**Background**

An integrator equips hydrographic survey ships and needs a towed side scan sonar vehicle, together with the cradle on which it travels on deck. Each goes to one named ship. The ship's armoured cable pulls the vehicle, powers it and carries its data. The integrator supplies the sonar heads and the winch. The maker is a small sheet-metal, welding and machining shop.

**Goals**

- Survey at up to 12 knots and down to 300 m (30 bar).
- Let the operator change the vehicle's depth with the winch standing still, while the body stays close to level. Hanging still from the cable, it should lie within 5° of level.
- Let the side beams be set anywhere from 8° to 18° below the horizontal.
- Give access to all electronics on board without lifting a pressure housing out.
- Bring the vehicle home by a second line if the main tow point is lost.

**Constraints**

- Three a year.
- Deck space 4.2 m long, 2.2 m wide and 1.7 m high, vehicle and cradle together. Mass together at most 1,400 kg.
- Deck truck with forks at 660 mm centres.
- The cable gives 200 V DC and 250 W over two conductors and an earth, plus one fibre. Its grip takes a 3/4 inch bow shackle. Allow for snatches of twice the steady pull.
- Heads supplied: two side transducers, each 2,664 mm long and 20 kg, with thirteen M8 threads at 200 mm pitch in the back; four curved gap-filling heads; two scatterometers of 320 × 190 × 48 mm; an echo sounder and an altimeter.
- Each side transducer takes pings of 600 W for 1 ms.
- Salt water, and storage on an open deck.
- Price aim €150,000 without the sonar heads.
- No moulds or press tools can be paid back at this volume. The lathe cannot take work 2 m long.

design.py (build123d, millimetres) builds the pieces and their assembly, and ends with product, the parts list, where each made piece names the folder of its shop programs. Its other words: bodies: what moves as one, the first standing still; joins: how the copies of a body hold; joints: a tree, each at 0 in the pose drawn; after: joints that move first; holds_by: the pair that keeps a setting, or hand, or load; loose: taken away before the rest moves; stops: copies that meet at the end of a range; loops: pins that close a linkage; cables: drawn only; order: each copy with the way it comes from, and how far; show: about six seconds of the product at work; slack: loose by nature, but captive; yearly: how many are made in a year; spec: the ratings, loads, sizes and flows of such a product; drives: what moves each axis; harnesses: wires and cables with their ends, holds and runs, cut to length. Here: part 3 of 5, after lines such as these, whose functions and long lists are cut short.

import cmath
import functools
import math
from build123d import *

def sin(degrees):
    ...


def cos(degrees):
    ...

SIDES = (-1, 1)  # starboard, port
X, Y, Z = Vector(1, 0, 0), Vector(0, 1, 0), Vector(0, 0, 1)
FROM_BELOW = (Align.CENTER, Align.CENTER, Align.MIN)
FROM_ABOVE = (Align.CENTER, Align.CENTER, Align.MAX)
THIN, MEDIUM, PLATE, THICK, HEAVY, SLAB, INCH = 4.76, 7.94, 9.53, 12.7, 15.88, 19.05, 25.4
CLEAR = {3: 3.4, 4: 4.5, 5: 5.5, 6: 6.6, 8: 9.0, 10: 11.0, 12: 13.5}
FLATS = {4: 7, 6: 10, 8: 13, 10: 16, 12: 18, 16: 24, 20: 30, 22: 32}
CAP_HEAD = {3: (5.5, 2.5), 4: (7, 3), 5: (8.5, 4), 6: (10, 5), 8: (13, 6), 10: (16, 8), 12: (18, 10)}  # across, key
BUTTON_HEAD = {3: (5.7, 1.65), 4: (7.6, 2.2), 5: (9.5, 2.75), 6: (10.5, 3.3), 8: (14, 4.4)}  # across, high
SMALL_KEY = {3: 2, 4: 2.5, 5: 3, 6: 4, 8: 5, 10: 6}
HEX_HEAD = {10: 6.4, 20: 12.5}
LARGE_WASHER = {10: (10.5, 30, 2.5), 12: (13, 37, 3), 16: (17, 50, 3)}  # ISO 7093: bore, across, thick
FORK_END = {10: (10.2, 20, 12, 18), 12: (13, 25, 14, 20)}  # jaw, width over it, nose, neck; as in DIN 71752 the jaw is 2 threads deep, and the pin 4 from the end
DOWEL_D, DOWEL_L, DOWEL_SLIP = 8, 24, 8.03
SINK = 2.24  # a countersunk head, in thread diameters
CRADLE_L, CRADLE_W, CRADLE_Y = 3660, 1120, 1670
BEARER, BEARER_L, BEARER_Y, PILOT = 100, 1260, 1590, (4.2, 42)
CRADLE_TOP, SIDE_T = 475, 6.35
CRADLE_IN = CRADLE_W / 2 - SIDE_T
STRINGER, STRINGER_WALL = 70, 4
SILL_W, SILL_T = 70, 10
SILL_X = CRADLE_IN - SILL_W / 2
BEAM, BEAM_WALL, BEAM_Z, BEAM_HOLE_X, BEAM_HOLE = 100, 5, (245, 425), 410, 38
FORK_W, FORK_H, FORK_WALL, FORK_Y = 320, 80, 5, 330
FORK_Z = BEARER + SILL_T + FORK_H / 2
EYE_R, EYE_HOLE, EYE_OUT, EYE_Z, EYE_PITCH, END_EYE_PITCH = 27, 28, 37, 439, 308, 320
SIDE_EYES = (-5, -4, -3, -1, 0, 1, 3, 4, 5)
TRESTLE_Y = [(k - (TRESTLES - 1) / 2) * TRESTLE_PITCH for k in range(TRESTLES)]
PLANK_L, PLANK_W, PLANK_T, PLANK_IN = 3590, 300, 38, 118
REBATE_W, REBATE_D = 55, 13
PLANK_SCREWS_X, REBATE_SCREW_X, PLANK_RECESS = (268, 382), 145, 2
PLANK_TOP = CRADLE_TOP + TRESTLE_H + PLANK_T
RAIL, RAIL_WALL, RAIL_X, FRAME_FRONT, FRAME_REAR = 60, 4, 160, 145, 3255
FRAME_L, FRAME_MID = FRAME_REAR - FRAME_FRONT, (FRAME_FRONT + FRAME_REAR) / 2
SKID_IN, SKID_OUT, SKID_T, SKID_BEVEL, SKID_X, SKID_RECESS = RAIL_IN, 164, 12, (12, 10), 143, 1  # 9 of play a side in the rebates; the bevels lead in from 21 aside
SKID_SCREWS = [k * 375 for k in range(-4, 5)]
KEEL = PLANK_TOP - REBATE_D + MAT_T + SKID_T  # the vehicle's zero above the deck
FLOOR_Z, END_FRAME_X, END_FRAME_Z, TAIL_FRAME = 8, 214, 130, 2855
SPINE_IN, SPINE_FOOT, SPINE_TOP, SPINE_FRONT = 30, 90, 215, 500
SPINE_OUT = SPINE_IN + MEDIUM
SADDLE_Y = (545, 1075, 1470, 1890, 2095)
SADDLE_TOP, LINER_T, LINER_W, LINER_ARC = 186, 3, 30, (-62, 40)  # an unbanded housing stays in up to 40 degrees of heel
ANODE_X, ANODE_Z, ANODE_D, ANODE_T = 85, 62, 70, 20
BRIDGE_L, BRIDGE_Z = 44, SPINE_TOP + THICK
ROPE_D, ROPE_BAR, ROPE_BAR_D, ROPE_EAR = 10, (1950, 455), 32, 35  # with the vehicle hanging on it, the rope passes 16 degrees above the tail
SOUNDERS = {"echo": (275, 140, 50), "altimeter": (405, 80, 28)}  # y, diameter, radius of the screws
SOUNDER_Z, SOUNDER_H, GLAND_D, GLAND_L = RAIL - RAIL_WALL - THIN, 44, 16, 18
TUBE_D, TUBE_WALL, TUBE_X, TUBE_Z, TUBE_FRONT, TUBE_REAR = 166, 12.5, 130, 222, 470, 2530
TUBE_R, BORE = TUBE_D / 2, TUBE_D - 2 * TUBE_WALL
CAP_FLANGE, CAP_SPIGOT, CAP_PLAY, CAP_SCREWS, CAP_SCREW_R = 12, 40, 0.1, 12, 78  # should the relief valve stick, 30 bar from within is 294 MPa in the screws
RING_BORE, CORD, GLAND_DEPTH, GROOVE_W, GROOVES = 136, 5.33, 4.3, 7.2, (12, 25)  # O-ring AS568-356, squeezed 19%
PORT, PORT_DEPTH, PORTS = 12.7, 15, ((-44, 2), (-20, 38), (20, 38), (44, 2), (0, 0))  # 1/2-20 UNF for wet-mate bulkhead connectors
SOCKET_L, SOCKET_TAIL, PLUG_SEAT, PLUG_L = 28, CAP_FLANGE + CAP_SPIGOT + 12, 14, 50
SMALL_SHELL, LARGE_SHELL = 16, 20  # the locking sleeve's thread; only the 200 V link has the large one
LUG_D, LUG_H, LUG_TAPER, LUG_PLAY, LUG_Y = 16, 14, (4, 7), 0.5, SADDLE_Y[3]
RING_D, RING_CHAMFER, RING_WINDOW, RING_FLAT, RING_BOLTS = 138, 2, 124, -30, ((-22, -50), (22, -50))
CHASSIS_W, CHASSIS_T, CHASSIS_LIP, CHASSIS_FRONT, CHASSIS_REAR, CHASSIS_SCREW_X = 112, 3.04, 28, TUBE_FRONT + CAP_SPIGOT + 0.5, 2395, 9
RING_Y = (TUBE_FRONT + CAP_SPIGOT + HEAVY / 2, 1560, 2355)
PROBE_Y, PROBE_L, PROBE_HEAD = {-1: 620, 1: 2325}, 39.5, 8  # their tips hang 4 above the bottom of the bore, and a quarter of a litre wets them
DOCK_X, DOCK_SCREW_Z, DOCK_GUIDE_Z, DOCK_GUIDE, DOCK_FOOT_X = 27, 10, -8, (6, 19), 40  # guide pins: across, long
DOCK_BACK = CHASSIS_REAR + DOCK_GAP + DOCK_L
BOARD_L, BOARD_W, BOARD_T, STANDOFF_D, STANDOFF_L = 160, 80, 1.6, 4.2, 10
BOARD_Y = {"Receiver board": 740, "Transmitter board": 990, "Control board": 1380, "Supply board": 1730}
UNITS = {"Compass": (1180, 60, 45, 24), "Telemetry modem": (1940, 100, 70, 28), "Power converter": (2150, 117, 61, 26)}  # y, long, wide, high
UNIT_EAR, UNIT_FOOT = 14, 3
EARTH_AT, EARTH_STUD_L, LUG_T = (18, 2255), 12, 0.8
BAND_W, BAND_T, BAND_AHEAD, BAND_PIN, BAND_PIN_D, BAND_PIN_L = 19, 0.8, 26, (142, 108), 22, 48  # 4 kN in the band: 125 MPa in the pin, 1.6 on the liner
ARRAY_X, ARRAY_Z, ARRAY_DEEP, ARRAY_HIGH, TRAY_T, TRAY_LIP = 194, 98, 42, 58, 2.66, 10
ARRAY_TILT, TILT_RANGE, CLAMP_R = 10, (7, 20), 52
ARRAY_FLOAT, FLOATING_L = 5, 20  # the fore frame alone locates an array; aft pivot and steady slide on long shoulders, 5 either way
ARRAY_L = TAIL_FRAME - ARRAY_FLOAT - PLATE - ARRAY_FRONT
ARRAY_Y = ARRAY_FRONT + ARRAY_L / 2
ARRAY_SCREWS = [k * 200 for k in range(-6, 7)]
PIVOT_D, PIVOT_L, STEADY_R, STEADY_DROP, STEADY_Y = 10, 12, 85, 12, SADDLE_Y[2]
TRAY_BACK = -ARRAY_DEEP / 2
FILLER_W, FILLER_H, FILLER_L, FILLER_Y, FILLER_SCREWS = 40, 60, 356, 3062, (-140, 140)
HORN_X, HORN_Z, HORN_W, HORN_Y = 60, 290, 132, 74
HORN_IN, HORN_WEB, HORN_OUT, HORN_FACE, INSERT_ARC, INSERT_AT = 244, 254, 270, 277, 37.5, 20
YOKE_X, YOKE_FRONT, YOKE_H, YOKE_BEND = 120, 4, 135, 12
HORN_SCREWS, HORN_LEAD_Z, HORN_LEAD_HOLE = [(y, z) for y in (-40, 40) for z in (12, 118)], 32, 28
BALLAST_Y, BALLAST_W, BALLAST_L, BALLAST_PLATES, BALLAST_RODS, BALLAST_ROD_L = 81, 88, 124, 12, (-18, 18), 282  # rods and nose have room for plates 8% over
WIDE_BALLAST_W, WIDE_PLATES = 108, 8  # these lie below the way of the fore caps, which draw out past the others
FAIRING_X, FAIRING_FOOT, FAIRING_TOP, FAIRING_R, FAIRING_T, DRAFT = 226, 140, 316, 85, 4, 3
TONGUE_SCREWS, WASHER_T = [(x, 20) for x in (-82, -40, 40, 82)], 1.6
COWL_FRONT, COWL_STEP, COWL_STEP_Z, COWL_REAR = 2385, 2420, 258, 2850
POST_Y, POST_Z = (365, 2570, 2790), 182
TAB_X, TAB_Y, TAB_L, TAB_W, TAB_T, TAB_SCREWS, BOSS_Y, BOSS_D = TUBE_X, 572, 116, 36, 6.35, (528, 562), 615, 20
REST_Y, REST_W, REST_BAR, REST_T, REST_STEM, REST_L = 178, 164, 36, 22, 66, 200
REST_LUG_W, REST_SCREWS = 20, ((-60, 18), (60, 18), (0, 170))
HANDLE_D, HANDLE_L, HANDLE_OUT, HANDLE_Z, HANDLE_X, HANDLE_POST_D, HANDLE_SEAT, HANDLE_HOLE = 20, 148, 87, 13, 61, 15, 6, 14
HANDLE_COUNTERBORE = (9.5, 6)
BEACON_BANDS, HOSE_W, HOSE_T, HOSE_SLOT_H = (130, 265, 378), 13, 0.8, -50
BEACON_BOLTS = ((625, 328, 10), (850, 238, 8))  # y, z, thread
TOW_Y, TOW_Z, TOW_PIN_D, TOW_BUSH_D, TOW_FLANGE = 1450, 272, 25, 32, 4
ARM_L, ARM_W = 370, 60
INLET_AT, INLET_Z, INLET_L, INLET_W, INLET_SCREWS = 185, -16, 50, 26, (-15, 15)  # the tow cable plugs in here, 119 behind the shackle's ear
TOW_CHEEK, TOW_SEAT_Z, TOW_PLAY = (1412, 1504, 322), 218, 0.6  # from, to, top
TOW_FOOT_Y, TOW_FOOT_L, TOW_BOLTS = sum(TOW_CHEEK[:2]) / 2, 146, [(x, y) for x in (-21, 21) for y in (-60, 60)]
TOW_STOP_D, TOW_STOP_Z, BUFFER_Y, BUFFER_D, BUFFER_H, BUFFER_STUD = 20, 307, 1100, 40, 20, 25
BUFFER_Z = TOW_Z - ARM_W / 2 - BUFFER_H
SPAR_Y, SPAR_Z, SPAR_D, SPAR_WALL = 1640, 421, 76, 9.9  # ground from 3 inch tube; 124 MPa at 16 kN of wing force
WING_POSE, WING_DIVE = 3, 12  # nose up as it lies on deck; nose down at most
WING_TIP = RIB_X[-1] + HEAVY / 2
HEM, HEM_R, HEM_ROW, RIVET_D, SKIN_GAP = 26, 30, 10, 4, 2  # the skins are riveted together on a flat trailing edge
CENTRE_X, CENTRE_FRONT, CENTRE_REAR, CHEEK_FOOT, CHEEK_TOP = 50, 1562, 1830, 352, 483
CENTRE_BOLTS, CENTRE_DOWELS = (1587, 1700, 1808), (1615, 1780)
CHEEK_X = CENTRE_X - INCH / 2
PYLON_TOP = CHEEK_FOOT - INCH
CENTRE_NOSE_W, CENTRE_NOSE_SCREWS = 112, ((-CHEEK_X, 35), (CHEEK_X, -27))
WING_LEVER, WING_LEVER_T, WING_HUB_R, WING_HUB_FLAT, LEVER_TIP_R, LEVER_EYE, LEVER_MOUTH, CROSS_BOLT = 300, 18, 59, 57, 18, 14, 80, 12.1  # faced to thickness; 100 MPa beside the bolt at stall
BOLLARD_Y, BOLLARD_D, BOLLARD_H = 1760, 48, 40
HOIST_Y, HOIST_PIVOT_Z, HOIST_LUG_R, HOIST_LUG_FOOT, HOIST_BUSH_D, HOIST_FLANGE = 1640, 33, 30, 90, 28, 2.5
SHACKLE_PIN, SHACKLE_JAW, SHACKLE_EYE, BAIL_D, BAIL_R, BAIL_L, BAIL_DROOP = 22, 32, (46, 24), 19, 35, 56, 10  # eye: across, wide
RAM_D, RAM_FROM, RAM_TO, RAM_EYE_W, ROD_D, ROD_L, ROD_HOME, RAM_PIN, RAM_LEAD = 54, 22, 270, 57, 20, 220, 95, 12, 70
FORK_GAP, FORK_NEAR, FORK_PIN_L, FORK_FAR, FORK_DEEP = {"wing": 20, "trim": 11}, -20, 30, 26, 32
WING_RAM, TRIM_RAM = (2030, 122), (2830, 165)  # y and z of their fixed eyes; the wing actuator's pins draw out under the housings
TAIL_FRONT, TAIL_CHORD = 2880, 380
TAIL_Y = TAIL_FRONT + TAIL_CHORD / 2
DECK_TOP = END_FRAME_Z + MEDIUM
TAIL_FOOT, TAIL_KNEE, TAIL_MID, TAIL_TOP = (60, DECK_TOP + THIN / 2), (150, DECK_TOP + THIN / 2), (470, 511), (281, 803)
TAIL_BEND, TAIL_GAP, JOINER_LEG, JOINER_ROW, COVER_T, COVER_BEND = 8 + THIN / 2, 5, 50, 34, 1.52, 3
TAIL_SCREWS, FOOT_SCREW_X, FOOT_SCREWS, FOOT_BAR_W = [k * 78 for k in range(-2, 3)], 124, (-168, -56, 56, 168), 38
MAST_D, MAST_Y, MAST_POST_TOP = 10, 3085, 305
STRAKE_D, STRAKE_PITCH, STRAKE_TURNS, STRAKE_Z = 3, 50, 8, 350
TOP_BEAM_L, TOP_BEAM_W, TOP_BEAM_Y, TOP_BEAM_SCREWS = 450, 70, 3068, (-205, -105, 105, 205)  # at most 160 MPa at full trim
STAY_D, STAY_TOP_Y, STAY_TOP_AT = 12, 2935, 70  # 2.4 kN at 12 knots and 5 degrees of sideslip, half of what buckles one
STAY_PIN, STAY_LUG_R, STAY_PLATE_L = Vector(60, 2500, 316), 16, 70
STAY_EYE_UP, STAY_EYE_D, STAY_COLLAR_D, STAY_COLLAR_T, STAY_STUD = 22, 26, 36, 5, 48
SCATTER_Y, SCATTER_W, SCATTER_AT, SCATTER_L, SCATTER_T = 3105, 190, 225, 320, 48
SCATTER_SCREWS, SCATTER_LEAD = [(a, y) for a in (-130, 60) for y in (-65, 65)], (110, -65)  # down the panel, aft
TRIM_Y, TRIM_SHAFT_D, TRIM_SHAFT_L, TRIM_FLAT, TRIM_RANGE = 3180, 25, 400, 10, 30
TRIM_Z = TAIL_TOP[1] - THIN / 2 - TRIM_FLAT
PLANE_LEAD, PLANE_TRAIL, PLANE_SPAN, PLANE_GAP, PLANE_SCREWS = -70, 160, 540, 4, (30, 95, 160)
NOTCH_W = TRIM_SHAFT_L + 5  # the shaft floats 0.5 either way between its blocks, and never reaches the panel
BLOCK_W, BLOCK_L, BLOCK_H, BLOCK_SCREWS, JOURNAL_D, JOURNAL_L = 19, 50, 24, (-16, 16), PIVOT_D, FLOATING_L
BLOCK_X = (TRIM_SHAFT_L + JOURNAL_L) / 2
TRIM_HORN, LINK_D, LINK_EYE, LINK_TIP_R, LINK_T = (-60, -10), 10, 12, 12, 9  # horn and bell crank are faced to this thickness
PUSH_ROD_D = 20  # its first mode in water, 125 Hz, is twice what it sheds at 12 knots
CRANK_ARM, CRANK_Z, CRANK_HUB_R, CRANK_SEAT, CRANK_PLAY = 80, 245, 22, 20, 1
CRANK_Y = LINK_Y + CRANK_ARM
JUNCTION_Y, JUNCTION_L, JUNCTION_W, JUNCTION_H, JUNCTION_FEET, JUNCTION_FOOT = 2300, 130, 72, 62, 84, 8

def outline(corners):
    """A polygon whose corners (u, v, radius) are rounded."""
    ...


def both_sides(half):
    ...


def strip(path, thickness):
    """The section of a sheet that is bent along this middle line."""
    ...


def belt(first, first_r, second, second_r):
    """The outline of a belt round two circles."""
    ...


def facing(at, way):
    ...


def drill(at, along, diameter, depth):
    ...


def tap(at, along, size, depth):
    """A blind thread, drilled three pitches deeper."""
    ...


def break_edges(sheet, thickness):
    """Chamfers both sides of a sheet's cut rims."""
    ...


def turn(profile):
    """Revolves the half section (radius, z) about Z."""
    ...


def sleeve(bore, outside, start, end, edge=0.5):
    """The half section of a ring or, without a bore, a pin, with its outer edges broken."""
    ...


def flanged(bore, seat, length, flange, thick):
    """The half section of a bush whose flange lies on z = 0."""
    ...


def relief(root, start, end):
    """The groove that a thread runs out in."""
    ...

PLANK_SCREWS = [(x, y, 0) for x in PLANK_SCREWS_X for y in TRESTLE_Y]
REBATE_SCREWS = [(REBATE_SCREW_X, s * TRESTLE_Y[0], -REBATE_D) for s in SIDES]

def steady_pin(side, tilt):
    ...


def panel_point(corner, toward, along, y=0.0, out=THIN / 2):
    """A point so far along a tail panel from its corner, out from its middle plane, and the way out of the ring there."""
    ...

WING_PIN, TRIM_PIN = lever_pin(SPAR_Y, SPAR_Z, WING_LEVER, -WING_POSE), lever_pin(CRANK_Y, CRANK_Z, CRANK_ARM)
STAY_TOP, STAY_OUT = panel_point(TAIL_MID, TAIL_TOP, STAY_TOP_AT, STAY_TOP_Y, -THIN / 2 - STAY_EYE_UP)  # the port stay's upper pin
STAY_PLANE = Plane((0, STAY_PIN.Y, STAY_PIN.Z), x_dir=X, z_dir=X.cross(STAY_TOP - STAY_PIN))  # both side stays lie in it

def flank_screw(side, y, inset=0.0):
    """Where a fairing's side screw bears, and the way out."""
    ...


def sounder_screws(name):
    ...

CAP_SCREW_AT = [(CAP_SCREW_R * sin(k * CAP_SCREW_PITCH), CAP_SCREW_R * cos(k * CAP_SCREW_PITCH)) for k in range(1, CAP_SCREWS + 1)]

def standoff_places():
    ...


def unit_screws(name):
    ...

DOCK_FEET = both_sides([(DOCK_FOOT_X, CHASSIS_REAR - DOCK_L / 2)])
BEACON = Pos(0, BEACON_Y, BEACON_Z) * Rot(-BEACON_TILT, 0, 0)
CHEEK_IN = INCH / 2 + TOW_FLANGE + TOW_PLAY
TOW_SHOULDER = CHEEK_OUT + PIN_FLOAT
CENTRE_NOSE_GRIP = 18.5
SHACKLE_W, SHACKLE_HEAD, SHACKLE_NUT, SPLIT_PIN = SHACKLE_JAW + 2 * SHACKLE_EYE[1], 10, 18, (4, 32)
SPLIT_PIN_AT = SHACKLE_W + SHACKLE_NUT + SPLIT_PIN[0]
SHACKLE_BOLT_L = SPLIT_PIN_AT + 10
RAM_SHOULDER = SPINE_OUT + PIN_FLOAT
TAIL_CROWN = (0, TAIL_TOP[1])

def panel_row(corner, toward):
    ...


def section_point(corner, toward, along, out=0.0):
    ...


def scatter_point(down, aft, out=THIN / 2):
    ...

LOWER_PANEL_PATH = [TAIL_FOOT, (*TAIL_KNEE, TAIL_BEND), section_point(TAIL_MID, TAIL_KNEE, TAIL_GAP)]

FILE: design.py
def make_lower_tail_panel():
    with BuildPart() as panel:
        with BuildSketch(Plane.XZ):
            add(strip(LOWER_PANEL_PATH, THIN))
        extrude(amount=TAIL_CHORD / 2, both=True)
        break_edges(panel, THIN)
        for y in FOOT_SCREWS:
            drill((FOOT_SCREW_X, y, DECK_TOP), Z, CLEAR[8], THIN)
        for at, out in (*panel_row(TAIL_MID, TAIL_KNEE), *[scatter_point(*p) for p in SCATTER_SCREWS]):
            drill(at, -out, CLEAR[8], THIN)
        at, out = scatter_point(*SCATTER_LEAD)
        drill(at, -out, GLAND_D + 8, THIN)
    return panel.part


def make_lower_tail_panel_starboard():
    with BuildPart() as panel:
        add(make_lower_tail_panel())
        mirror(about=Plane.YZ, mode=Mode.REPLACE)
    return panel.part


def make_foot_bar():
    """Clamps the lower panel's foot right up to its knee."""
    with BuildPart() as bar:
        with BuildSketch():
            RectangleRounded(FOOT_BAR_W, TAIL_CHORD - 2 * TAIL_GAP, 3)
            with Locations(*[(0, y) for y in FOOT_SCREWS]):
                Circle(CLEAR[8] / 2, mode=Mode.SUBTRACT)
        extrude(amount=PLATE)
    return bar.part


UPPER_PANEL_L = math.dist(TAIL_MID, TAIL_TOP)


def flat_panel(length, stay, size):
    """A panel along x between two corners, with the hole for its stay."""
    with BuildPart() as panel:
        with BuildSketch():
            with Locations((length / 2, 0)):
                RectangleRounded(length - 2 * TAIL_GAP, TAIL_CHORD, 2)
            with Locations(*[(x, y) for x in (JOINER_ROW, length - JOINER_ROW) for y in TAIL_SCREWS]):
                Circle(CLEAR[8] / 2, mode=Mode.SUBTRACT)
            with Locations(stay):
                Circle(CLEAR[size] / 2, mode=Mode.SUBTRACT)
        extrude(amount=THIN / 2, both=True)
    return panel.part


def make_upper_tail_panel():
    with BuildPart() as panel:
        add(flat_panel(UPPER_PANEL_L, (STAY_TOP_AT, STAY_TOP_Y - TAIL_Y), STAY_D))
        break_edges(panel, THIN)
    return panel.part


def make_top_tail_panel():
    middle = TAIL_TOP[0]
    with BuildPart() as panel:
        add(flat_panel(2 * middle, (middle, MAST_Y - TAIL_Y), MAST_D))
        with BuildSketch(Plane((middle, TRIM_Y - TAIL_Y, 0))):
            with Locations((0, PLANE_LEAD - PLANE_GAP)):
                RectangleRounded(NOTCH_W, TAIL_CHORD, 6, align=(Align.CENTER, Align.MIN))
            with Locations(*[(s * BLOCK_X, y) for s in SIDES for y in BLOCK_SCREWS]):
                Circle(CLEAR[5] / 2)
            with Locations(*[(x, TOP_BEAM_Y - TRIM_Y) for x in TOP_BEAM_SCREWS]):
                Circle(CLEAR[6] / 2)
        extrude(amount=THIN, both=True, mode=Mode.SUBTRACT)
        break_edges(panel, THIN)
    return panel.part


def make_top_beam():
    """Leads the trim plane's force from the top panel into the centre stay."""
    with BuildPart() as beam:
        with BuildSketch():
            RectangleRounded(TOP_BEAM_L, TOP_BEAM_W, 10)
            with Locations(*[(x, 0) for x in TOP_BEAM_SCREWS]):
                Circle(6 / 2, mode=Mode.SUBTRACT)
            with Locations((0, MAST_Y - TOP_BEAM_Y)):
                Circle(CLEAR[MAST_D] / 2, mode=Mode.SUBTRACT)
        extrude(amount=-THICK)
        break_edges(beam, THICK)
    return beam.part


def joiner_path(before, corner, after, out=-THIN, radius=TAIL_BEND):
    """The middle line of a strap round a corner, so far out from the panels' middle."""
    (_, first), (_, second) = panel_point(corner, before, 0), panel_point(corner, after, 0)
    knee = Vector(corner[0], 0, corner[1]) + (first + second) * (out / (1 + first.dot(second)))
    return [section_point(corner, before, JOINER_LEG, out), (knee.X, knee.Z, radius), section_point(corner, after, JOINER_LEG, out)]


def cover_path(*corner):
    return joiner_path(*corner, (THIN + COVER_T) / 2, COVER_BEND + COVER_T / 2)


SIDE_CORNER, TOP_CORNER = (TAIL_KNEE, TAIL_MID, TAIL_TOP), (TAIL_MID, TAIL_TOP, TAIL_CROWN)


def joiner(path, thickness, before, corner, after):
    with BuildPart() as strap:
        with BuildSketch(Plane.XZ):
            add(strip(path(before, corner, after), thickness))
        extrude(amount=TAIL_CHORD / 2, both=True)
        break_edges(strap, thickness)
        for at, out in (*panel_row(corner, before), *panel_row(corner, after)):
            drill(at + out * THIN, -out, CLEAR[8], 3 * THIN + 1)
    return strap.part


def make_side_joiner():
    return joiner(joiner_path, THIN, *SIDE_CORNER)


def make_top_joiner():
    return joiner(joiner_path, THIN, *TOP_CORNER)


def make_side_cover():
    return joiner(cover_path, COVER_T, *SIDE_CORNER)


def make_top_cover():
    return joiner(cover_path, COVER_T, *TOP_CORNER)


MAST_FOOT, MAST_TOP = MAST_POST_TOP - 4, TAIL_TOP[1] + 17
STAY_THREAD, MAST_THREAD, FORK_SHORT = 38, 62, 2.5  # a rod ends so many diameters short of its fork's pin
STAY_L = (STAY_TOP - STAY_PIN).length - 2 * FORK_SHORT * STAY_D
PUSH_ROD_L = TRIM_Z + TRIM_HORN[1] - CRANK_Z - 2 * FORK_SHORT * LINK_D


def straight_rod(diameter, length):
    with BuildPart() as rod:
        Cylinder(diameter / 2, length, align=FROM_BELOW)
    return rod.part


def make_centre_stay():
    return straight_rod(MAST_D, MAST_TOP - MAST_FOOT)


def make_strake_cord():
    """Wound round the centre stay, it keeps the stay from shedding vortices in step."""
    with BuildPart() as cord:
        with BuildLine():
            coil = Helix(STRAKE_PITCH, STRAKE_TURNS * STRAKE_PITCH, (MAST_D + STRAKE_D) / 2)
        with BuildSketch(Plane(coil @ 0, z_dir=coil % 0)):
            Circle(STRAKE_D / 2)
        sweep(path=coil, is_frenet=True)
    return cord.part


def make_side_stay():
    """Pinned at both ends, so that it only pulls or pushes."""
    return straight_rod(STAY_D, STAY_L)


PUSH_STUD = 28
PUSH_ROD = [(0, 0), (LINK_D / 2 - 1, 0), (LINK_D / 2, 1), (LINK_D / 2, PUSH_STUD), (PUSH_ROD_D / 2 - 3, PUSH_STUD), (PUSH_ROD_D / 2, PUSH_STUD + 3)]  # one end
PUSH_RELIEF = (8, PUSH_STUD - 3, PUSH_STUD)


def make_push_rod():
    root, start, end = PUSH_RELIEF
    with BuildPart() as rod:
        turn([*PUSH_ROD, *[(r, PUSH_ROD_L - z) for r, z in reversed(PUSH_ROD)]])
        relief(root, start, end)
        relief(root, PUSH_ROD_L - end, PUSH_ROD_L - start)
    return rod.part


STAY_EYE_TOP = STAY_EYE_UP + 14
STAY_EYE = [(0, -STAY_STUD), (STAY_D / 2 - 1.5, -STAY_STUD), (STAY_D / 2, 1.5 - STAY_STUD), (STAY_D / 2, 0), (STAY_COLLAR_D / 2, 0), (STAY_COLLAR_D / 2, STAY_COLLAR_T),
            (STAY_EYE_D / 2, STAY_COLLAR_T), (STAY_EYE_D / 2, STAY_EYE_TOP - 6), (STAY_EYE_D / 2 - 5, STAY_EYE_TOP), (0, STAY_EYE_TOP)]
STAY_RELIEF = (9.4, -3.5, 0)


def make_stay_eye():
    with BuildPart() as eye:
        turn(STAY_EYE)
        relief(*STAY_RELIEF)
        with Locations(*[(0, s * (THICK + STAY_EYE_D) / 2, STAY_COLLAR_T) for s in SIDES]):
            Box(STAY_EYE_D, STAY_EYE_D, STAY_EYE_TOP, align=FROM_BELOW, mode=Mode.SUBTRACT)
        drill((0, -THICK / 2, STAY_EYE_UP), Y, STAY_D + 0.2, THICK)
    return eye.part


def make_scatterometer(side):
    """Its back lies on z = 0; side * x runs down the panel."""
    with BuildPart() as unit:
        Box(SCATTER_L, SCATTER_W, SCATTER_T, align=FROM_BELOW)
        fillet(unit.edges().group_by(Axis.Z)[-1] + unit.edges().filter_by(Axis.Z), 6)
        with Locations((side * SCATTER_LEAD[0], SCATTER_LEAD[1])):
            Cylinder(GLAND_D / 2, GLAND_L, align=FROM_ABOVE)
        for down, aft in SCATTER_SCREWS:
            drill((side * down, aft, 0), Z, 8, 14)
    return unit.part


def make_trim_shaft():
    """The plane is screwed on its flat; a shoulder screw in each end is its journal."""
    with BuildPart() as shaft:
        with BuildSketch(Plane.YZ):
            Circle(TRIM_SHAFT_D / 2)
        extrude(amount=TRIM_SHAFT_L / 2, both=True)
        split(bisect_by=Plane.XY.offset(TRIM_FLAT), keep=Keep.BOTTOM)
        for s in SIDES:
            tap((s * TRIM_SHAFT_L / 2, 0, 0), -s * X, 8, 15)
            for x in PLANE_SCREWS:
                tap((s * x, 0, TRIM_FLAT), -Z, 6, 13)
    return shaft.part


def make_trim_horn():
    with BuildPart() as horn:
        with BuildSketch(Plane.YZ):
            add(belt((0, 0), TRIM_FLAT, TRIM_HORN, LINK_TIP_R))
            Circle(TRIM_SHAFT_D / 2, mode=Mode.SUBTRACT)
            with Locations(TRIM_HORN):
                Circle(LINK_EYE / 2, mode=Mode.SUBTRACT)
        extrude(amount=LINK_T / 2, both=True)
    return horn.part


def make_trim_plane():
    """Fills the top panel's notch, and widens behind the ring."""
    inner, step = NOTCH_W / 2 - PLANE_GAP, TAIL_FRONT + TAIL_CHORD + PLANE_GAP - TRIM_Y
    with BuildPart() as plane:
        with BuildSketch():
            add(outline(both_sides([(inner, PLANE_LEAD, 3), (inner, step, 3), (PLANE_SPAN / 2, step, 10), (PLANE_SPAN / 2, PLANE_TRAIL, 10)])))
            with Locations(*[(s * x, 0) for s in SIDES for x in PLANE_SCREWS]):
                Circle(CLEAR[6] / 2, mode=Mode.SUBTRACT)
        extrude(amount=THIN)
        break_edges(plane, THIN)
    return plane.part


def make_trim_block():
    with BuildPart() as block:
        with Locations((0, 0, TRIM_FLAT)):
            Box(BLOCK_W, BLOCK_L, BLOCK_H, align=FROM_ABOVE)
        drill((-BLOCK_W / 2, 0, 0), X, JOURNAL_D + 0.2, BLOCK_W)
        for y in BLOCK_SCREWS:
            tap((0, y, TRIM_FLAT), -Z, 5, 17)
    return block.part


def make_trim_lever():
    """A bell crank: the actuator pushes its lower arm, and its forward arm lifts the push rod."""
    with BuildPart() as lever:
        with BuildSketch(Plane.YZ):
            for tip, radius, eye in (((0, -CRANK_ARM), LEVER_TIP_R - 3, LEVER_EYE), ((-CRANK_ARM, 0), LINK_TIP_R, LINK_EYE)):
                add(belt((0, 0), CRANK_HUB_R, tip, radius))
                with Locations(tip):
                    Circle(eye / 2, mode=Mode.SUBTRACT)
            Circle(CRANK_SEAT / 2, mode=Mode.SUBTRACT)
        extrude(amount=LINK_T / 2, both=True)
    return lever.part


TRIM_BUSH = flanged(RAM_PIN + 0.2, CRANK_SEAT + 0.09, 4.3, 28, SPINE_IN - LINK_T / 2 - CRANK_PLAY)  # the long flanges centre the lever between the spine plates


def make_trim_bush():
    with BuildPart() as bush:
        turn(TRIM_BUSH)
    return bush.part


# ---------------------------------------------------------------- Standard parts

def key_socket(top, across, depth):
    with BuildSketch(Plane.XY.offset(top)) as hexagon:
        RegularPolygon(across / 2, 6, major_radius=False)
    extrude(hexagon.sketch, -depth, mode=Mode.SUBTRACT)

def make_cap_screw(size, length):
    across, key = CAP_HEAD[size]
    with BuildPart() as screw:
        turn([(0, -length), (size / 2, -length), (size / 2, 0), (across / 2, 0), (across / 2, size), (0, size)])
        key_socket(size, key, size / 2)
    return screw.part


def make_button_screw(size, length):
    across, high = BUTTON_HEAD[size]
    with BuildPart() as screw:
        with BuildSketch(Plane.XZ):
            with BuildLine():
                body = Polyline((0.65 * SMALL_KEY[size], high), (0, high), (0, -length), (size / 2, -length), (size / 2, 0), (across / 2, 0), (across / 2, 0.15 * high))
                RadiusArc(body @ 1, body @ 0, -0.7 * across)
            make_face()
        revolve(axis=Axis.Z)
        key_socket(high, SMALL_KEY[size], high * 0.6)
    return screw.part


def make_countersunk_screw(size, length):
    with BuildPart() as screw:
        turn([(0, -length), (size / 2, -length), (size / 2, (1 - SINK) * size / 2), (SINK * size / 2, 0), (0, 0)])
        key_socket(0, SMALL_KEY[size], size * 0.4)
    return screw.part


def make_hexagon_bolt(size, length):
    with BuildPart() as bolt:
        with BuildSketch():
            RegularPolygon(FLATS[size] / 2, 6, major_radius=False)
        extrude(amount=HEX_HEAD[size])
        Cylinder(size / 2, length, align=FROM_ABOVE)
    return bolt.part


def make_shoulder_screw(diameter, length, size, thread):
    head = diameter / 2 + (3 if diameter > 8 else 2.5)
    with BuildPart() as screw:
        turn([(0, -length - thread), (size / 2, -length - thread), (size / 2, -length), (diameter / 2 - 0.02, -length), (diameter / 2 - 0.02, 0), (head, 0), (head, size - 1), (0, size - 1)])
        key_socket(size - 1, diameter / 2, 4)
    return screw.part


def make_fork_end(size):
    """Its pin lies along x at the origin, and its rod comes in along z."""
    jaw, wide, nose, neck = FORK_END[size]
    with BuildPart() as fork:
        with BuildSketch(Plane.YZ):
            add(outline(both_sides([(size, -nose, nose - 4), (size, 2.6 * size)])))
            Circle(size / 2, mode=Mode.SUBTRACT)
        extrude(amount=wide / 2, both=True)
        Box(jaw, 4 * size, 4 * size, mode=Mode.SUBTRACT)
        turn(sleeve(0, neck, 2 * size, 4 * size))
        drill((0, 0, 2 * size), Z, size, 2 * size)
    return fork.part


def make_dowel():
    with BuildPart() as dowel:
        turn(sleeve(0, DOWEL_D, 0, DOWEL_L, 0.8))
    return dowel.part


def make_rivet(grip):
    head, high = 0.875 * RIVET_D, 0.6 * RIVET_D
    with BuildPart() as rivet:
        with BuildSketch(Plane.XZ):
            with BuildLine():
                core = Line((0, high), (0, -grip - high))
                shank = Polyline((head, 0), (RIVET_D / 2, 0), (RIVET_D / 2, -grip), (head, -grip))
                for end in (0, 1):
                    TangentArc(core @ end, shank @ end, tangent=(1, 0))
            make_face()
        revolve(axis=Axis.Z)
    return rivet.part


def make_wood_screw():
    with BuildPart() as screw:
        turn([(0, -50), (3, -43), (3, -3), (6, 0), (0, 0)])
    return screw.part


def make_nut(size, high, collar=0.0):
    with BuildPart() as nut:
        with BuildSketch():
            RegularPolygon(FLATS[size] / 2, 6, major_radius=False)
        extrude(amount=high)
        if collar:
            Cylinder(FLATS[size] * 0.47, high + collar, align=FROM_BELOW)
        drill((0, 0, 0), Z, size, high + collar)
    return nut.part


def make_washer(bore, outside, thick):
    with BuildPart() as washer:
        Cylinder(outside / 2, thick, align=FROM_BELOW)
        drill((0, 0, 0), Z, bore, thick)
    return washer.part


# ---------------------------------------------------------------- Where each copy goes, in the order of assembly

VEHICLE = Pos(0, 0, KEEL)
HALF_TURN, OVER = Rot(0, 0, 180), Rot(0, 180, 0)
PLACES, BODIES, JOINS = {}, {"cradle": [], "vehicle": []}, []
SIDE_NAMES = {-1: "starboard", 1: "port"}


def spot(*at):
    """A point of the vehicle in the product's frame."""
    return [round(v, 3) for v in Vector(*at) + Z * KEEL]


def way(direction):
    return [round(v, 5) for v in Vector(direction).normalized()]


def turned(side, turn=HALF_TURN):
    return turn if side < 0 else Location()


def place(piece, *spots, body="vehicle", frame=VEHICLE):
    known = PLACES.setdefault(piece, [])
    names = [f"{piece}-{len(known) + k + 1}" for k in range(len(spots))]
    known += [frame * at for at in spots]
    BODIES.setdefault(body, []).extend(names)
    return names


class Steps(list):
    """The steps that build one group; each places its copies and notes what they are joined to."""

    def __init__(self, body="vehicle", frame=VEHICLE):
        super().__init__()
        self.body, self.frame = body, frame

    def toward(self, direction):
        return way((self.frame * Pos(direction)).position - self.frame.position)

    def put(self, piece, spots, comes, travel, body=None, **joins):
        names = place(piece, *(spots if isinstance(spots, list) else [spots]), body=body or self.body, frame=self.frame)
        if isinstance(comes, list):
            self.append({"put": names, "path": [list(move) for move in comes]})
        else:
            self.append({"put": names, "in_place": comes} if isinstance(comes, str) else {"put": names, "from": self.toward(comes), "travel": travel})
        for how, others in joins.items():
            JOINS.extend([name, other, how] for name in names for other in others)
        return names

    def screw(self, piece, spots, travel=None, body=None):
        """Fasteners at (point, way out); those that point one way go in at one step."""
        names = []
        for out in dict.fromkeys(tuple(way(out)) for _, out in spots):
            here = [facing(at, own) for at, own in spots if tuple(way(own)) == out]
            names += self.put(piece, here, out, travel or int(piece.rpartition("x")[2]) + 2, body)
        return names

    def washered(self, piece, spots):
        """M6 screws that bear on plastic or paint."""
        self.screw("Washer M6", spots, 70)
        self.screw(piece, [(Vector(at) + out * WASHER_T, out) for at, out in spots])

    def group(self, name, steps, comes, travel):
        moves = {"path": [list(move) for move in comes]} if isinstance(comes, list) else {"from": self.toward(comes), "travel": travel}
        self.extend([{"group": name, "steps": list(steps)}, {"put": ["@" + name], **moves}])

    def large_washered(self, nut, size, at, out, travel):
        self.screw(f"Large washer M{size}", [(at, out)], travel)
        self.screw(f"{nut} M{size}", [(at + out * LARGE_WASHER[size][2], out)], travel)

    def link(self, name, rod, size, ends, comes, travel):
        """A rod with a fork end and a jam nut on each end; ends: each pin's middle and the way to its head."""
        steps, along = Steps(self.body), (ends[1][0] - ends[0][0]).normalized()
        steps.put(rod, facing(ends[0][0] + along * FORK_SHORT * size, along), Z, 20)
        for (at, pin), inward in zip(ends, (along, -along)):
            steps.put(f"Nut M{size}", facing(at + inward * 4 * size, inward), -inward, STAY_THREAD)
            steps.put(f"Fork end M{size}", Plane(at, x_dir=pin, z_dir=inward).location, -inward, 2 * size)
        self.group(name, steps, comes, travel)

    def pin(self, size, at, out, *onward, aside=()):
        """The shoulder screw and lock nut of a fork end; aside and onward: the rest of their ways out."""
        wide = FORK_END[size][1]
        self.put(f"Shoulder screw {size}x{wide}", facing(at + out * wide / 2, out), [out * 62, *aside], 0)
        self.put(f"Lock nut M{size - 2}", facing(at - out * wide / 2, -out), [-out * (size + 5), *onward], 0)


def join(how, firsts, seconds):
    JOINS.extend([first, second, how] for first in firsts for second in seconds)


# The cradle: MAG-welded, painted, then planked
cradle = Steps("cradle", Pos(0, CRADLE_Y, 0))
sills = cradle.put("Cradle sill", [Pos(s * SILL_X, 0, BEARER + SILL_T / 2) for s in SIDES], Z, 20)
cradle.put("Fork pocket", [Pos(0, s * FORK_Y, FORK_Z) for s in SIDES], Z, 20, weld=sills)
walls, stringers = {}, []
for s, sill in zip(SIDES, sills):
    for end in SIDES:
        walls[s, end] = cradle.put("Cradle side", Pos(s * (CRADLE_W - SIDE_T) / 2, 0, BEARER) * turned(end), s * X, 20, weld=[sill, *walls.get((s, -end), [])])
    stringers += cradle.put("Cradle stringer", Pos(s * (CRADLE_IN - STRINGER / 2), 0, CRADLE_TOP - STRINGER / 2), Z, 80, weld=walls[s, -1] + walls[s, 1])
for end in SIDES:
    beams = cradle.put("Cradle beam", [turned(-end) * Pos(0, (BEAM - CRADLE_L) / 2, z) for z in BEAM_Z], end * Y, 110, weld=walls[-1, end] + walls[1, end])
    cradle.put("Lashing eye", [Pos(k * END_EYE_PITCH, end * CRADLE_L / 2, BEAM_Z[1] + 5) * Rot(0, 0, end * 90) for k in (-1, 0, 1)], end * Y, 20, weld=beams[1:])
    cradle.put("Trestle", Pos(0, end * TRESTLE_Y[-1], CRADLE_TOP) * turned(-end), Z, 20, weld=beams[1:])
for s in SIDES:
    row = cradle.put("Lashing eye", [Pos(s * CRADLE_W / 2, k * EYE_PITCH, EYE_Z) * turned(s) for k in SIDE_EYES], s * X, 20)
    for k, eye in zip(SIDE_EYES, row):
        join("weld", [eye], walls[s, 1 if k > 0 else -1])
cradle.put("Trestle", [Pos(0, y, CRADLE_TOP) * turned(-y) for y in TRESTLE_Y[1:-1]], Z, 20, weld=stringers)
cradle.put("Bearer", [Pos(0, s * BEARER_Y, BEARER / 2) for s in SIDES], -Z, 20)
for end in SIDES:
    cradle.screw("Wood screw 6x50", [((s * SILL_X, end * BEARER_Y, BEARER + SILL_T), Z) for s in SIDES])
for s, plank in zip(SIDES, cradle.put("Plank", [Pos(0, 0, PLANK_TOP) * turned(s) for s in SIDES], Z, 20)):
    cradle.put("Seat mat", Pos(s * (PLANK_IN + REBATE_W / 2), FRAME_MID - CRADLE_Y, PLANK_TOP - REBATE_D), Z, 20, glue=[plank])
for screw, places in (("Countersunk screw M8x45", PLANK_SCREWS), ("Countersunk screw M8x50", REBATE_SCREWS)):
    cradle.screw(screw, [((s * x, y, PLANK_TOP + z - PLANK_RECESS), Z) for s in SIDES for x, y, z in places])
for piece, below in (("Washer M8", PLATE), ("Lock nut M8", PLATE + WASHER_T)):
    cradle.screw(piece, [((s * x, y, PLANK_TOP - PLANK_T - below), -Z) for s in SIDES for x, y, _ in REBATE_SCREWS], 20)

# The frame: TIG-welded in a jig
fish = Steps()
rails = fish.put("Rail", [Pos(s * RAIL_X, FRAME_MID, RAIL / 2) * turned(s) for s in SIDES], Z, 20)
end_frames = fish.put("End frame", [Pos(0, y + PLATE / 2, 0) for y in (FRAME_FRONT, TAIL_FRAME, FRAME_REAR - PLATE)], Z, 70, weld=rails)
saddles = fish.put("Saddle", [Pos(0, y, 0) for y in SADDLE_Y], Z, 70, weld=rails)
shoes = {y: fish.put("Saddle shoe", [Pos(s * TUBE_X, y, TUBE_Z) * turned(s) for s in SIDES], Z, 60, weld=[saddle]) for y, saddle in zip(SADDLE_Y, saddles)}
band_pins = {y: fish.put("Band pin", [facing((s * BAND_PIN[0], y + PLATE / 2, BAND_PIN[1]), -Y) for s in SIDES], -Y, 15, weld=[saddle]) for y, saddle in zip(SADDLE_Y, saddles)}
fish.put("Sounder plate", Pos(0, 0, SOUNDER_Z), Z, 20, weld=rails)
spines = []
for s, rail in zip(SIDES, rails):
    spines += fish.put("Spine plate", Pos(s * (SPINE_IN + MEDIUM / 2), 0, 0), Z, 110, weld=saddles + end_frames[1:])
    fish.put("Fairing post", [Pos(0, y, 0) * turned(s) for y in POST_Y], Z, 20, weld=[rail])
    fish.put("Tail deck", Pos(0, TAIL_Y, END_FRAME_Z + MEDIUM / 2) * turned(s, OVER), s * X + Z, 30, weld=end_frames[1:])
fish.put("Tow seat", Pos(0, TOW_FOOT_Y, TOW_SEAT_Z - HEAVY), Z, 20, weld=spines)
wing_seat = fish.put("Wing seat", Pos(0, SPAR_Y, PYLON_TOP), Z, 20, weld=spines)
fish.put("Stay plate", STAY_PLANE.location, Z, 20, weld=spines)
rope_bar = fish.put("Rope bar", facing((0, *ROPE_BAR), X), X, 80, weld=spines)
fish.put("Bridge", [Pos(0, BUFFER_Y, BUFFER_Z - THICK), *[Pos(0, JUNCTION_Y + s * JUNCTION_FEET, SPINE_TOP) for s in SIDES], Pos(0, MAST_Y, MAST_POST_TOP)], Z, 20, weld=spines)
ENDS = {-1: Location(), 1: Pos(0, 2 * FRAME_MID, 0) * HALF_TURN}  # fore, aft
yokes = {end: fish.put("Yoke", ENDS[end], end * Y, 20, weld=[frame]) for end, frame in zip(SIDES, end_frames[::2])}
fish.put("Handle post", [facing((s * HANDLE_X, YOKE_FRONT, HANDLE_Z), -Y) for s in SIDES], -Y, 20, weld=yokes[-1])
fish.put("Ballast shelf", Pos(0, BALLAST_Y, FLOOR_Z), -Z, 30, weld=[*yokes[-1], end_frames[0]])

# From here on every screw goes in with medium thread locker, which also keeps stainless threads from galling
fish.put("Skid", [Pos(0, FRAME_MID, 0) * turned(s) for s in SIDES], -Z, 20)
fish.screw("Countersunk screw M4x16", [((s * SKID_X, FRAME_MID + y, SKID_RECESS - SKID_T), -Z) for s in SIDES for y in SKID_SCREWS])
anodes = [(Vector(s * ANODE_X, y + PLATE / 2, ANODE_Z), Y) for s in SIDES for y in (SADDLE_Y[1], SADDLE_Y[-1])]
fish.screw("Anode", anodes, 20)
fish.screw("Cap screw M8x20", [(at + out * 10, out) for at, out in anodes], 35)
for y in SADDLE_Y:
    for s, shoe in zip(SIDES, shoes[y]):
        fish.put("Saddle liner", Pos(s * TUBE_X, y, TUBE_Z) * turned(s), Z, 60, glue=[shoe])
sounders = {s: fish.put(piece, Pos(0, SOUNDERS[name][0], SOUNDER_Z), -Z, 80) for s, piece, name in zip(SIDES, ("Echo sounder", "Altimeter"), SOUNDERS)}
fish.screw("Cap screw M6x16", [((x, y, SOUNDER_Z + THIN), Z) for name in SOUNDERS for x, y in sounder_screws(name)])

# Side arrays
ARRAYS = {s: Pos(s * ARRAY_X, ARRAY_Y, ARRAY_Z) * Rot(0, s * ARRAY_TILT, 0) * turned(s, OVER) for s in SIDES}
side_arrays, array_clamps = {}, {}
for s in SIDES:
    array = Steps(SIDE_NAMES[s] + " array", VEHICLE * ARRAYS[s])
    tray = array.put("Array tray", Location(), X, 20)
    for end in SIDES:
        array.put("Array quadrant", Pos(0, end * (ARRAY_L + PLATE) / 2, 0), end * Y, 20, weld=tray)
    array.put("Array steady", Pos(0, STEADY_Y + (FLOATING_L + PLATE) / 2 - ARRAY_Y, 0) * turned(s, Rot(180, 0, 0)), -X, 20, weld=tray)
    side_arrays[s] = array.put("Side transducer", Location(), X, 60)
    array.screw("Washer M8", [((TRAY_BACK, y, 0), -X) for y in ARRAY_SCREWS], 10)
    array.screw("Button screw M8x12", [((TRAY_BACK - WASHER_T, y, 0), -X) for y in ARRAY_SCREWS])
    fish.group(array.body, array, s * X, 130)
    for end, shoulder in zip(SIDES, (PIVOT_L, FLOATING_L)):
        fish.screw(f"Shoulder screw 10x{shoulder}", [((s * ARRAY_X, ARRAY_Y + end * (ARRAY_L / 2 + PLATE + shoulder), ARRAY_Z), end * Y)], shoulder + 15, array.body)
    x, z = steady_pin(s, ARRAY_TILT)
    fish.screw("Shoulder screw 10x20", [((x, STEADY_Y - FLOATING_L / 2, z), -Y)], FLOATING_L + 15, array.body)
    clamp = Vector(s * (ARRAY_X - CLAMP_R * cos(ARRAY_TILT)), FRAME_FRONT, ARRAY_Z + CLAMP_R * sin(ARRAY_TILT))
    fish.screw("Washer M8", [(clamp, -Y)], 10, array.body)
    array_clamps[s] = fish.screw("Cap screw M8x20", [(clamp - Y * 1.6, -Y)], body=array.body)
    fish.put("Rail filler", Pos(s * ARRAY_X, FILLER_Y, END_FRAME_Z - FILLER_H / 2), s * X, 60)
fish.screw("Button screw M8x25", [((s * ARRAY_X, FILLER_Y + y, DECK_TOP), Z) for s in SIDES for y in FILLER_SCREWS])

# Curved arrays
curved_arrays = {}
for end in SIDES:
    for s in SIDES:
        root = Pos(0, FRAME_MID + end * (FRAME_MID - HORN_Y), 0) * turned(s)
        horn = Steps(frame=VEHICLE * root * Pos(HORN_X, 0, HORN_Z))
        web = horn.put("Horn web", Location(), Z, 20)
        cheeks = [horn.put("Horn cheek", Pos(0, k * (HORN_W - PLATE) / 2, 0), k * Y, 20, weld=web)[0] for k in SIDES]
        horn.put("Horn flange", Pos(YOKE_X - HORN_X, 0, -HORN_Z), -X, 20, weld=cheeks)
        horn.put("Horn tip", Pos((HORN_IN + HORN_OUT) / 2, 0, -THIN), Z, 20, weld=cheeks)
        curved_arrays[end, s] = horn.put("Curved transducer", Location(), X - Z, 40, glue=web)
        horn.put("Horn insert", Rot(0, INSERT_AT, 0), -X, 30, glue=web)
        fish.group(f"{SIDE_NAMES[s]} {'fore' if end < 0 else 'aft'} horn", horn, end * Y, HORN_W + 20)
        fish.screw("Button screw M8x20", [((root * Pos(YOKE_X + PLATE, y, z)).position, s * X) for y, z in HORN_SCREWS])

# Tow arm
arm = Steps("tow arm", VEHICLE * Pos(0, TOW_Y, TOW_Z))
tow_arm = arm.put("Tow arm", Location(), Z, 20)
for s in SIDES:
    arm.put("Tow bush", facing(s * X * INCH / 2, s * X), s * X, 20, press=tow_arm)
inlet = arm.put("Tow connector", Pos(-INCH / 2, -INLET_AT, INLET_Z), -X, 20)
arm.screw("Cap screw M6x40", [((-INCH / 2 - INLET_W, y - INLET_AT, INLET_Z), -X) for y in INLET_SCREWS])
rubber_stop = fish.screw("Rubber stop", [((0, BUFFER_Y, BUFFER_Z), Z)], 30)
bracket = Steps()
tow_foot = bracket.put("Tow foot", Pos(0, TOW_FOOT_Y, TOW_SEAT_Z), Z, 20)
tow_cheeks = bracket.put("Tow cheek", [Pos(s * (CHEEK_IN + MEDIUM / 2), TOW_Y, TOW_Z) for s in SIDES], Z, 20, weld=tow_foot)
tow_stop = bracket.put("Tow stop", facing((0, TOW_Y + (ARM_W + TOW_STOP_D) / 2, TOW_STOP_Z), X), Z, 40, weld=tow_cheeks)
bracket.group("tow arm", arm, Z - Y * 2, 120)
bracket.put("Tow pin", facing((0, TOW_Y, TOW_Z), X), -X, 90)
bracket.large_washered("Lock nut", 16, Vector(TOW_SHOULDER, TOW_Y, TOW_Z), X, 30)
fish.group("tow bracket", bracket, [Z * 40, -Y * 45, Z * 120], 0)
fish.screw("Cap screw M10x30", [((x, TOW_FOOT_Y + y, TOW_SEAT_Z + THICK), Z) for x, y in TOW_BOLTS])

# Wing centre: the cheeks are dowelled and bolted down before the spar goes through them and the lever
WING, CENTRE_TOP = Pos(0, SPAR_Y, SPAR_Z) * Rot(-WING_POSE, 0, 0), CHEEK_TOP + INCH
fish.put("Dowel 8x24", [Pos(s * CHEEK_X, y, CHEEK_FOOT - DOWEL_L / 2) for s in SIDES for y in CENTRE_DOWELS], Z, 20, press=wing_seat)
for s, suffix in zip(SIDES, (" starboard", "")):
    bearing = Steps(frame=VEHICLE * Pos(0, SPAR_Y, SPAR_Z))
    cheek = bearing.put("Bearing cheek" + suffix, Pos(s * CHEEK_X, 0, 0), Z, 20)
    bearing.put("Spar bush", facing(s * X * (CENTRE_X - INCH), -s * X), -s * X, 70, press=cheek)
    fish.group(SIDE_NAMES[s] + " wing bearing", bearing, Z, 20)
lever = Steps("wing", VEHICLE * WING)
lever.put("Lever bush", facing(-Z * WING_LEVER, X), X, 20, press=lever.put("Wing lever", Location(), Z, 20))
fish.group("wing lever", lever, Vector(lever.toward(Z)), 320)
padeye, HOIST = Steps(), Vector(0, HOIST_Y, CENTRE_TOP + HOIST_PIVOT_Z)
tow_lug = padeye.put("Tow lug", Pos(HOIST), Z, 20, weld=padeye.put("Lifting plate", Pos(0, SPAR_Y, CHEEK_TOP), Z, 20))
for s in SIDES:
    padeye.put("Lug bush", facing(HOIST + s * X * INCH / 2, s * X), s * X, 20, press=tow_lug)
fish.group("tow point", padeye, Z, 20)
fish.screw("Cap screw M12x180", [((s * CHEEK_X, y, CENTRE_TOP), Z) for s in SIDES for y in CENTRE_BOLTS])
wing = Steps(lever.body, lever.frame)
wing.put("Wing spar", Location(), X, WING_TIP + 100)
wing.screw("Cap screw M12x130", [(-Y * WING_HUB_FLAT, -Y)])
wing.screw("Lock nut M12", [(Y * WING_HUB_FLAT, Y)], 150)
fish += wing
fish.put("Centre nose", Pos(0, SPAR_Y, SPAR_Z), -Y, 20)
fish.washered("Cap screw M6x30", [((x, CENTRE_FRONT - CENTRE_NOSE_GRIP, SPAR_Z + z), -Y) for x, z in CENTRE_NOSE_SCREWS])
shackle = Steps("bail", VEHICLE * Pos(HOIST))
shackle.put("Shackle bow", Rot(BAIL_DROOP, 0, 0), Z, 60)
shackle.put("Shackle bolt", Plane(X * SHACKLE_W / 2, x_dir=Z, z_dir=X).location, X, SHACKLE_BOLT_L + 2)
shackle.screw("Shackle nut", [(-X * SHACKLE_W / 2, -X)], 35)
shackle.put("Split pin", Pos(SHACKLE_W / 2 - SPLIT_PIN_AT, 0, SHACKLE_PIN / 2), Z, SPLIT_PIN[1] + 2)
fish += shackle
fish.put("Bollard", Pos(0, BOLLARD_Y, CENTRE_TOP), Z, 20)
fish.screw("Hexagon bolt M20x60", [((0, BOLLARD_Y, CENTRE_TOP + BOLLARD_H), Z)])

# Trim lever
crank = Steps("trim lever", VEHICLE * Pos(0, CRANK_Y, CRANK_Z))
trim_lever = crank.put("Trim lever", Location(), Z, 20)
crank.put("Crank bush", facing(-Z * CRANK_ARM, X), X, 20, press=trim_lever)
crank.put("Link bush", facing(-Y * CRANK_ARM, X), X, 20, press=trim_lever)
for s in SIDES:
    crank.put("Trim bush", facing(s * X * LINK_T / 2, s * X), s * X, 20, press=trim_lever)
fish.group("trim lever", crank, Z + Y * 0.15, 170)
fish.put("Actuator pin", facing((0, CRANK_Y, CRANK_Z), X), -X, 95)
fish.screw("Lock nut M10", [((RAM_SHOULDER, CRANK_Y, CRANK_Z), X)], 20)

# Actuators: the wing's slides aft between the spine plates and drops out between the rails, with the housings in place
RAMS, ram_copies = {}, {}
for name, eye, pin in (("wing", WING_RAM, WING_PIN), ("trim", TRIM_RAM, TRIM_PIN)):
    back = (Vector(0, *eye) - Vector(0, *pin)).normalized()
    across = X if back.Y > 0 else -X
    RAMS[name] = Plane((0, *eye), x_dir=across, z_dir=across.cross(back))
    ram_copies[name] = fish.put(name.title() + " actuator", RAMS[name].location, back + Z * 0.25, 150, name + " actuator")
    ram_copies[name] += place(name.title() + " actuator rod", Plane((0, *pin), x_dir=across, z_dir=across.cross(back)).location, body=name + " rod")
    fish[-1] = {"put": ram_copies[name], "path": [[0, 520, 0], [0, 0, -180]] if name == "wing" else [[0, -160, 0], [0, 0, 160]]}
    fish.screw("Shoulder screw 12x30", [(Vector(0, *pin) + across * FORK_NEAR, -across)], 70, name + " rod")
    fish.put("Actuator pin", facing((0, *eye), X), -X, 95)
    fish.screw("Lock nut M10", [((RAM_SHOULDER, *eye), X)], 20)

# Junction box and beacon saddle
junction = fish.put("Junction box", Pos(0, JUNCTION_Y, BRIDGE_Z), Z, 120)
fish.screw("Cap screw M10x20", [((0, JUNCTION_Y + s * JUNCTION_FEET, BRIDGE_Z + JUNCTION_FOOT), Z) for s in SIDES])
perch = fish.put("Beacon saddle", BEACON, Z, 100)
for (y, z, _), screw in zip(BEACON_BOLTS, ("Hexagon bolt M10x30", "Button screw M8x25")):
    fish.screw(screw, [((s * SPINE_OUT, y, z), s * X) for s in SIDES])


# Pressure housings: the chassis hangs on the fore cap, and with the nose off it draws forward out of the banded tube; its dock parts from the aft cap by itself
def mouth(end):
    """The mouth of a tube at one end, seen from the tube's axis; z points out of it."""
    return Plane((0, TUBE_REAR if end > 0 else TUBE_FRONT, 0), x_dir=-end * X, z_dir=end * Y)


PORT_USES = {-1: ("array", "sounder", "fore horn", "projector", "relief valve"), 1: ("aft horn", "link", "actuator", "scatterometer", "purge plug")}  # from the spine outward, then the middle
# Connector, plug, ways and shell. A plug fits only sockets that are wired like its own: the sonar heads share one kind
HEAD_CONNECTOR = ("Bulkhead connector", "Cable plug", 6, SMALL_SHELL)
CONNECTORS = {**dict.fromkeys(("sounder", "fore horn", "aft horn", "scatterometer"), HEAD_CONNECTOR),
              **{use: (f"{use.title()} connector", f"{use.title()} plug", ways, shell) for use, ways, shell in
                 (("array", 12, SMALL_SHELL), ("projector", 3, SMALL_SHELL), ("actuator", 5, SMALL_SHELL), ("link", 8, LARGE_SHELL))}}
PORT_AT = {(s, use): (end, Vector(s * x, mouth(end).origin.Y + end * CAP_FLANGE, z)) for s in SIDES for end in SIDES for use, (x, z) in zip(PORT_USES[end], PORTS)}
CHASSIS_FLOOR, BOARD_Z = RING_FLAT + CHASSIS_T, RING_FLAT + STANDOFF_L
inside, sockets = {}, {}
for s in SIDES:
    axis = VEHICLE * Pos(s * TUBE_X, 0, TUBE_Z)
    housing = Steps(frame=axis)
    tube = housing.put("Pressure tube", Location(), Z, 20)
    housing.put("Tab boss", Pos(0, BOSS_Y, TUBE_R), Z, 20, weld=tube)
    housing.put("Stop lug", [facing((0, LUG_Y + k * ((LINER_W + LUG_D) / 2 + LUG_PLAY), -TUBE_R), -Z) for k in SIDES], -Z, 20, weld=tube)
    for end in reversed(SIDES):
        closure = Steps(frame=axis)
        cap = closure.put("End cap", mouth(end).location, Z, 20)
        closure.put("O ring", [mouth(end).location * Pos(0, 0, -z - GROOVE_W / 2) for z in GROOVES], -end * Y, 30, press=cap)
        for use in PORT_USES[end]:
            sockets[s, use] = closure.screw(CONNECTORS[use][0] if use in CONNECTORS else use.capitalize(), [(PORT_AT[s, use][1], end * Y)], SOCKET_TAIL + 5)
        if end < 0:
            closure.put("Guide ring", Pos(0, RING_Y[0], 0), Y, 20)
            closure.screw("Cap screw M6x25", [((x, RING_Y[0] + HEAVY / 2, z), Y) for x, z in RING_BOLTS])
            rack = Steps(frame=axis)
            inside[s, "Chassis"] = rack.put("Chassis", Pos(0, CHASSIS_FRONT, RING_FLAT), Z, 20)
            rack.put("Standoff", [Pos(x, y, RING_FLAT) for x, y in standoff_places()], -Z, 15, press=inside[s, "Chassis"])
            inside[s, "Earth stud"] = rack.put("Earth stud", Pos(*EARTH_AT, RING_FLAT), -Z, 15, press=inside[s, "Chassis"])
            for name, y in BOARD_Y.items():
                inside[s, name] = rack.put(name, Pos(0, y, BOARD_Z) * Rot(0, 0, 90), Z, 30)
            for name, (y, *_) in UNITS.items():
                inside[s, name] = rack.put(name, Pos(0, y, CHASSIS_FLOOR), Z, 30)
            rack.screw("Cap screw M3x6", [*[((x, y, BOARD_Z + BOARD_T), Z) for x, y in standoff_places()],
                                          *[((x, y, CHASSIS_FLOOR + UNIT_FOOT), Z) for name in UNITS for x, y in unit_screws(name)]])
            closure.group(SIDE_NAMES[s] + " chassis", rack, Y, 30)
            closure.screw("Lock nut M4", [((*EARTH_AT, CHASSIS_FLOOR + LUG_T), Z)], 12)
            for y in RING_Y[1:]:
                closure.put("Guide ring", Pos(0, y, 0), Y, CHASSIS_REAR - y + 20)
            for y in RING_Y:
                closure.put("Button screw M4x10", [Pos(k * CHASSIS_SCREW_X, y, CHASSIS_FLOOR) for k in SIDES], [Z * 12, Y * 20], 0)
            inside[s, "Leak probe"] = closure.screw("Leak probe", [((0, y, CHASSIS_FLOOR), Z) for y in PROBE_Y.values()], PROBE_L + 3)
            inside[s, "Dock plug"] = closure.put("Dock plug", Pos(0, CHASSIS_REAR, 0), Z, 60)
            closure.screw("Cap screw M3x6", [((x, y, CHASSIS_FLOOR + UNIT_FOOT), Z) for x, y in DOCK_FEET])
        else:
            dock = Steps(frame=axis * Pos(0, DOCK_BACK, 0))
            dock.put("Dock bracket", Location(), Z, 20)
            inside[s, "Dock socket"] = dock.put("Dock socket", Location(), -Y, 20)
            dock.screw("Button screw M4x10", [((k * DOCK_X, CHASSIS_T, DOCK_SCREW_Z), Y) for k in SIDES])
            closure.group(SIDE_NAMES[s] + " dock", dock, -Y, 20)
            closure.screw("Cap screw M6x12", [((x, TUBE_REAR - CAP_SPIGOT - CHASSIS_T, z), -Y) for x, z in RING_BOLTS])
        housing.group(f"{SIDE_NAMES[s]} {'fore' if end < 0 else 'aft'} cap", closure, end * Y, abs(mouth(end).origin.Y - CHASSIS_REAR) + 40)
        housing.screw("Cap screw M5x25", [(mouth(end).from_local_coords((x, y, CAP_FLANGE)), end * Y) for x, y in CAP_SCREW_AT])
    fish.group(SIDE_NAMES[s] + " housing", housing, [Vector(s * 22, 0, 28), s * X * 300], 0)  # slung in from the side, under the wing
    for y in SADDLE_Y:
        fish.put("Tube band", Pos(s * TUBE_X, y - BAND_AHEAD, TUBE_Z) * turned(s), "opened", 0, clamp=[*tube, band_pins[y][s > 0]])

plugs = {(s, use): fish.screw(CONNECTORS[use][1], [(at + Vector(s * TUBE_X, end * PLUG_SEAT, TUBE_Z), end * Y)], 20) for (s, use), (end, at) in PORT_AT.items() if use in CONNECTORS}
beacon = fish.put("Beacon", BEACON, Z, 60)
for along in BEACON_BANDS:
    fish.put("Hose clamp", BEACON * Pos(0, along, 0), "opened", 0, clamp=beacon + perch)
beacon += place("Beacon face", BEACON)

# Lower tail
TAIL = Pos(0, TAIL_Y, 0)


def tail_spot(side, at, out):
    return Vector(side * at.X, at.Y + TAIL_Y, at.Z), Vector(side * out.X, 0, out.Z)


scatterometers = {}
for s, suffix in zip(SIDES, (" starboard", "")):
    fish.put("Lower tail panel" + suffix, TAIL, Z, 30)
    fish.put("Foot bar", Pos(s * FOOT_SCREW_X, TAIL_Y, DECK_TOP + THIN), Z, 20)
    fish.screw("Button screw M8x25", [((s * FOOT_SCREW_X, TAIL_Y + y, DECK_TOP + THIN + PLATE), Z) for y in FOOT_SCREWS])
    at, out = tail_spot(s, *scatter_point(0, 0))
    scatterometers[s] = fish.put("Scatterometer" + suffix, Plane(at, x_dir=Y.cross(out), z_dir=out).location, out, 25)
    last_wet = fish.screw("Button screw M8x16", [(at, -out) for at, out in (tail_spot(s, *scatter_point(*p, -THIN / 2)) for p in SCATTER_SCREWS)])

# Trim ballast
fish.screw("Ballast rod", [((0, BALLAST_Y + y, FLOOR_Z + BALLAST_ROD_L), Z) for y in BALLAST_RODS], 20)
for k in range(BALLAST_PLATES):
    fish.put("Wide ballast plate" if k < WIDE_PLATES else "Ballast plate", Pos(0, BALLAST_Y, FLOOR_Z + THICK + k * SLAB), Z, BALLAST_ROD_L)
fish.screw("Lock nut M12", [((0, BALLAST_Y + y, FLOOR_Z + THICK + BALLAST_PLATES * SLAB), Z) for y in BALLAST_RODS], 60)

# Fairings
fish.put("Rear fairing", Pos(0, COWL_FRONT, 0), Z, 190)
fish.screw("Button screw M5x12", [flank_screw(s, y) for s in SIDES for y in POST_Y[1:]])
nose = Steps()
nose.put("Nose fairing", Location(), Z, 20)
nose.put("Nose tab", [Pos(s * TAB_X, TAB_Y, FAIRING_TOP) for s in SIDES], Z, 20)

nose.screw("Button screw M5x12", [((s * TAB_X, y, FAIRING_TOP - FAIRING_T), -Z) for s in SIDES for y in TAB_SCREWS])
nose.put("Cable rest", Pos(0, REST_Y, FAIRING_TOP), Z, 20)
nose.screw("Button screw M6x16", [((x, REST_Y + y, FAIRING_TOP - FAIRING_T), -Z) for x, y in REST_SCREWS])
fish.group("nose", nose, -Y, 640)
fish.screw("Button screw M6x16", [*[((s * TAB_X, BOSS_Y, FAIRING_TOP + TAB_T), Z) for s in SIDES]])
fish.washered("Cap screw M6x16", [((x, 0, z), -Y) for x, z in TONGUE_SCREWS])
fish.screw("Button screw M5x12", [flank_screw(s, POST_Y[0]) for s in SIDES])
fish.put("Handle bar", Pos(0, -HANDLE_OUT, HANDLE_Z) * Rot(0, 90, 0), -Y, 20)
fish.screw("Cap screw M5x20", [((s * HANDLE_X, HANDLE_COUNTERBORE[1] - HANDLE_OUT - HANDLE_D / 2, HANDLE_Z), -Y) for s in SIDES])
TRANSOM_Y = 2 * FRAME_MID - YOKE_FRONT
transom = fish.put("Transom", Pos(0, TRANSOM_Y, 0), Y, 20)
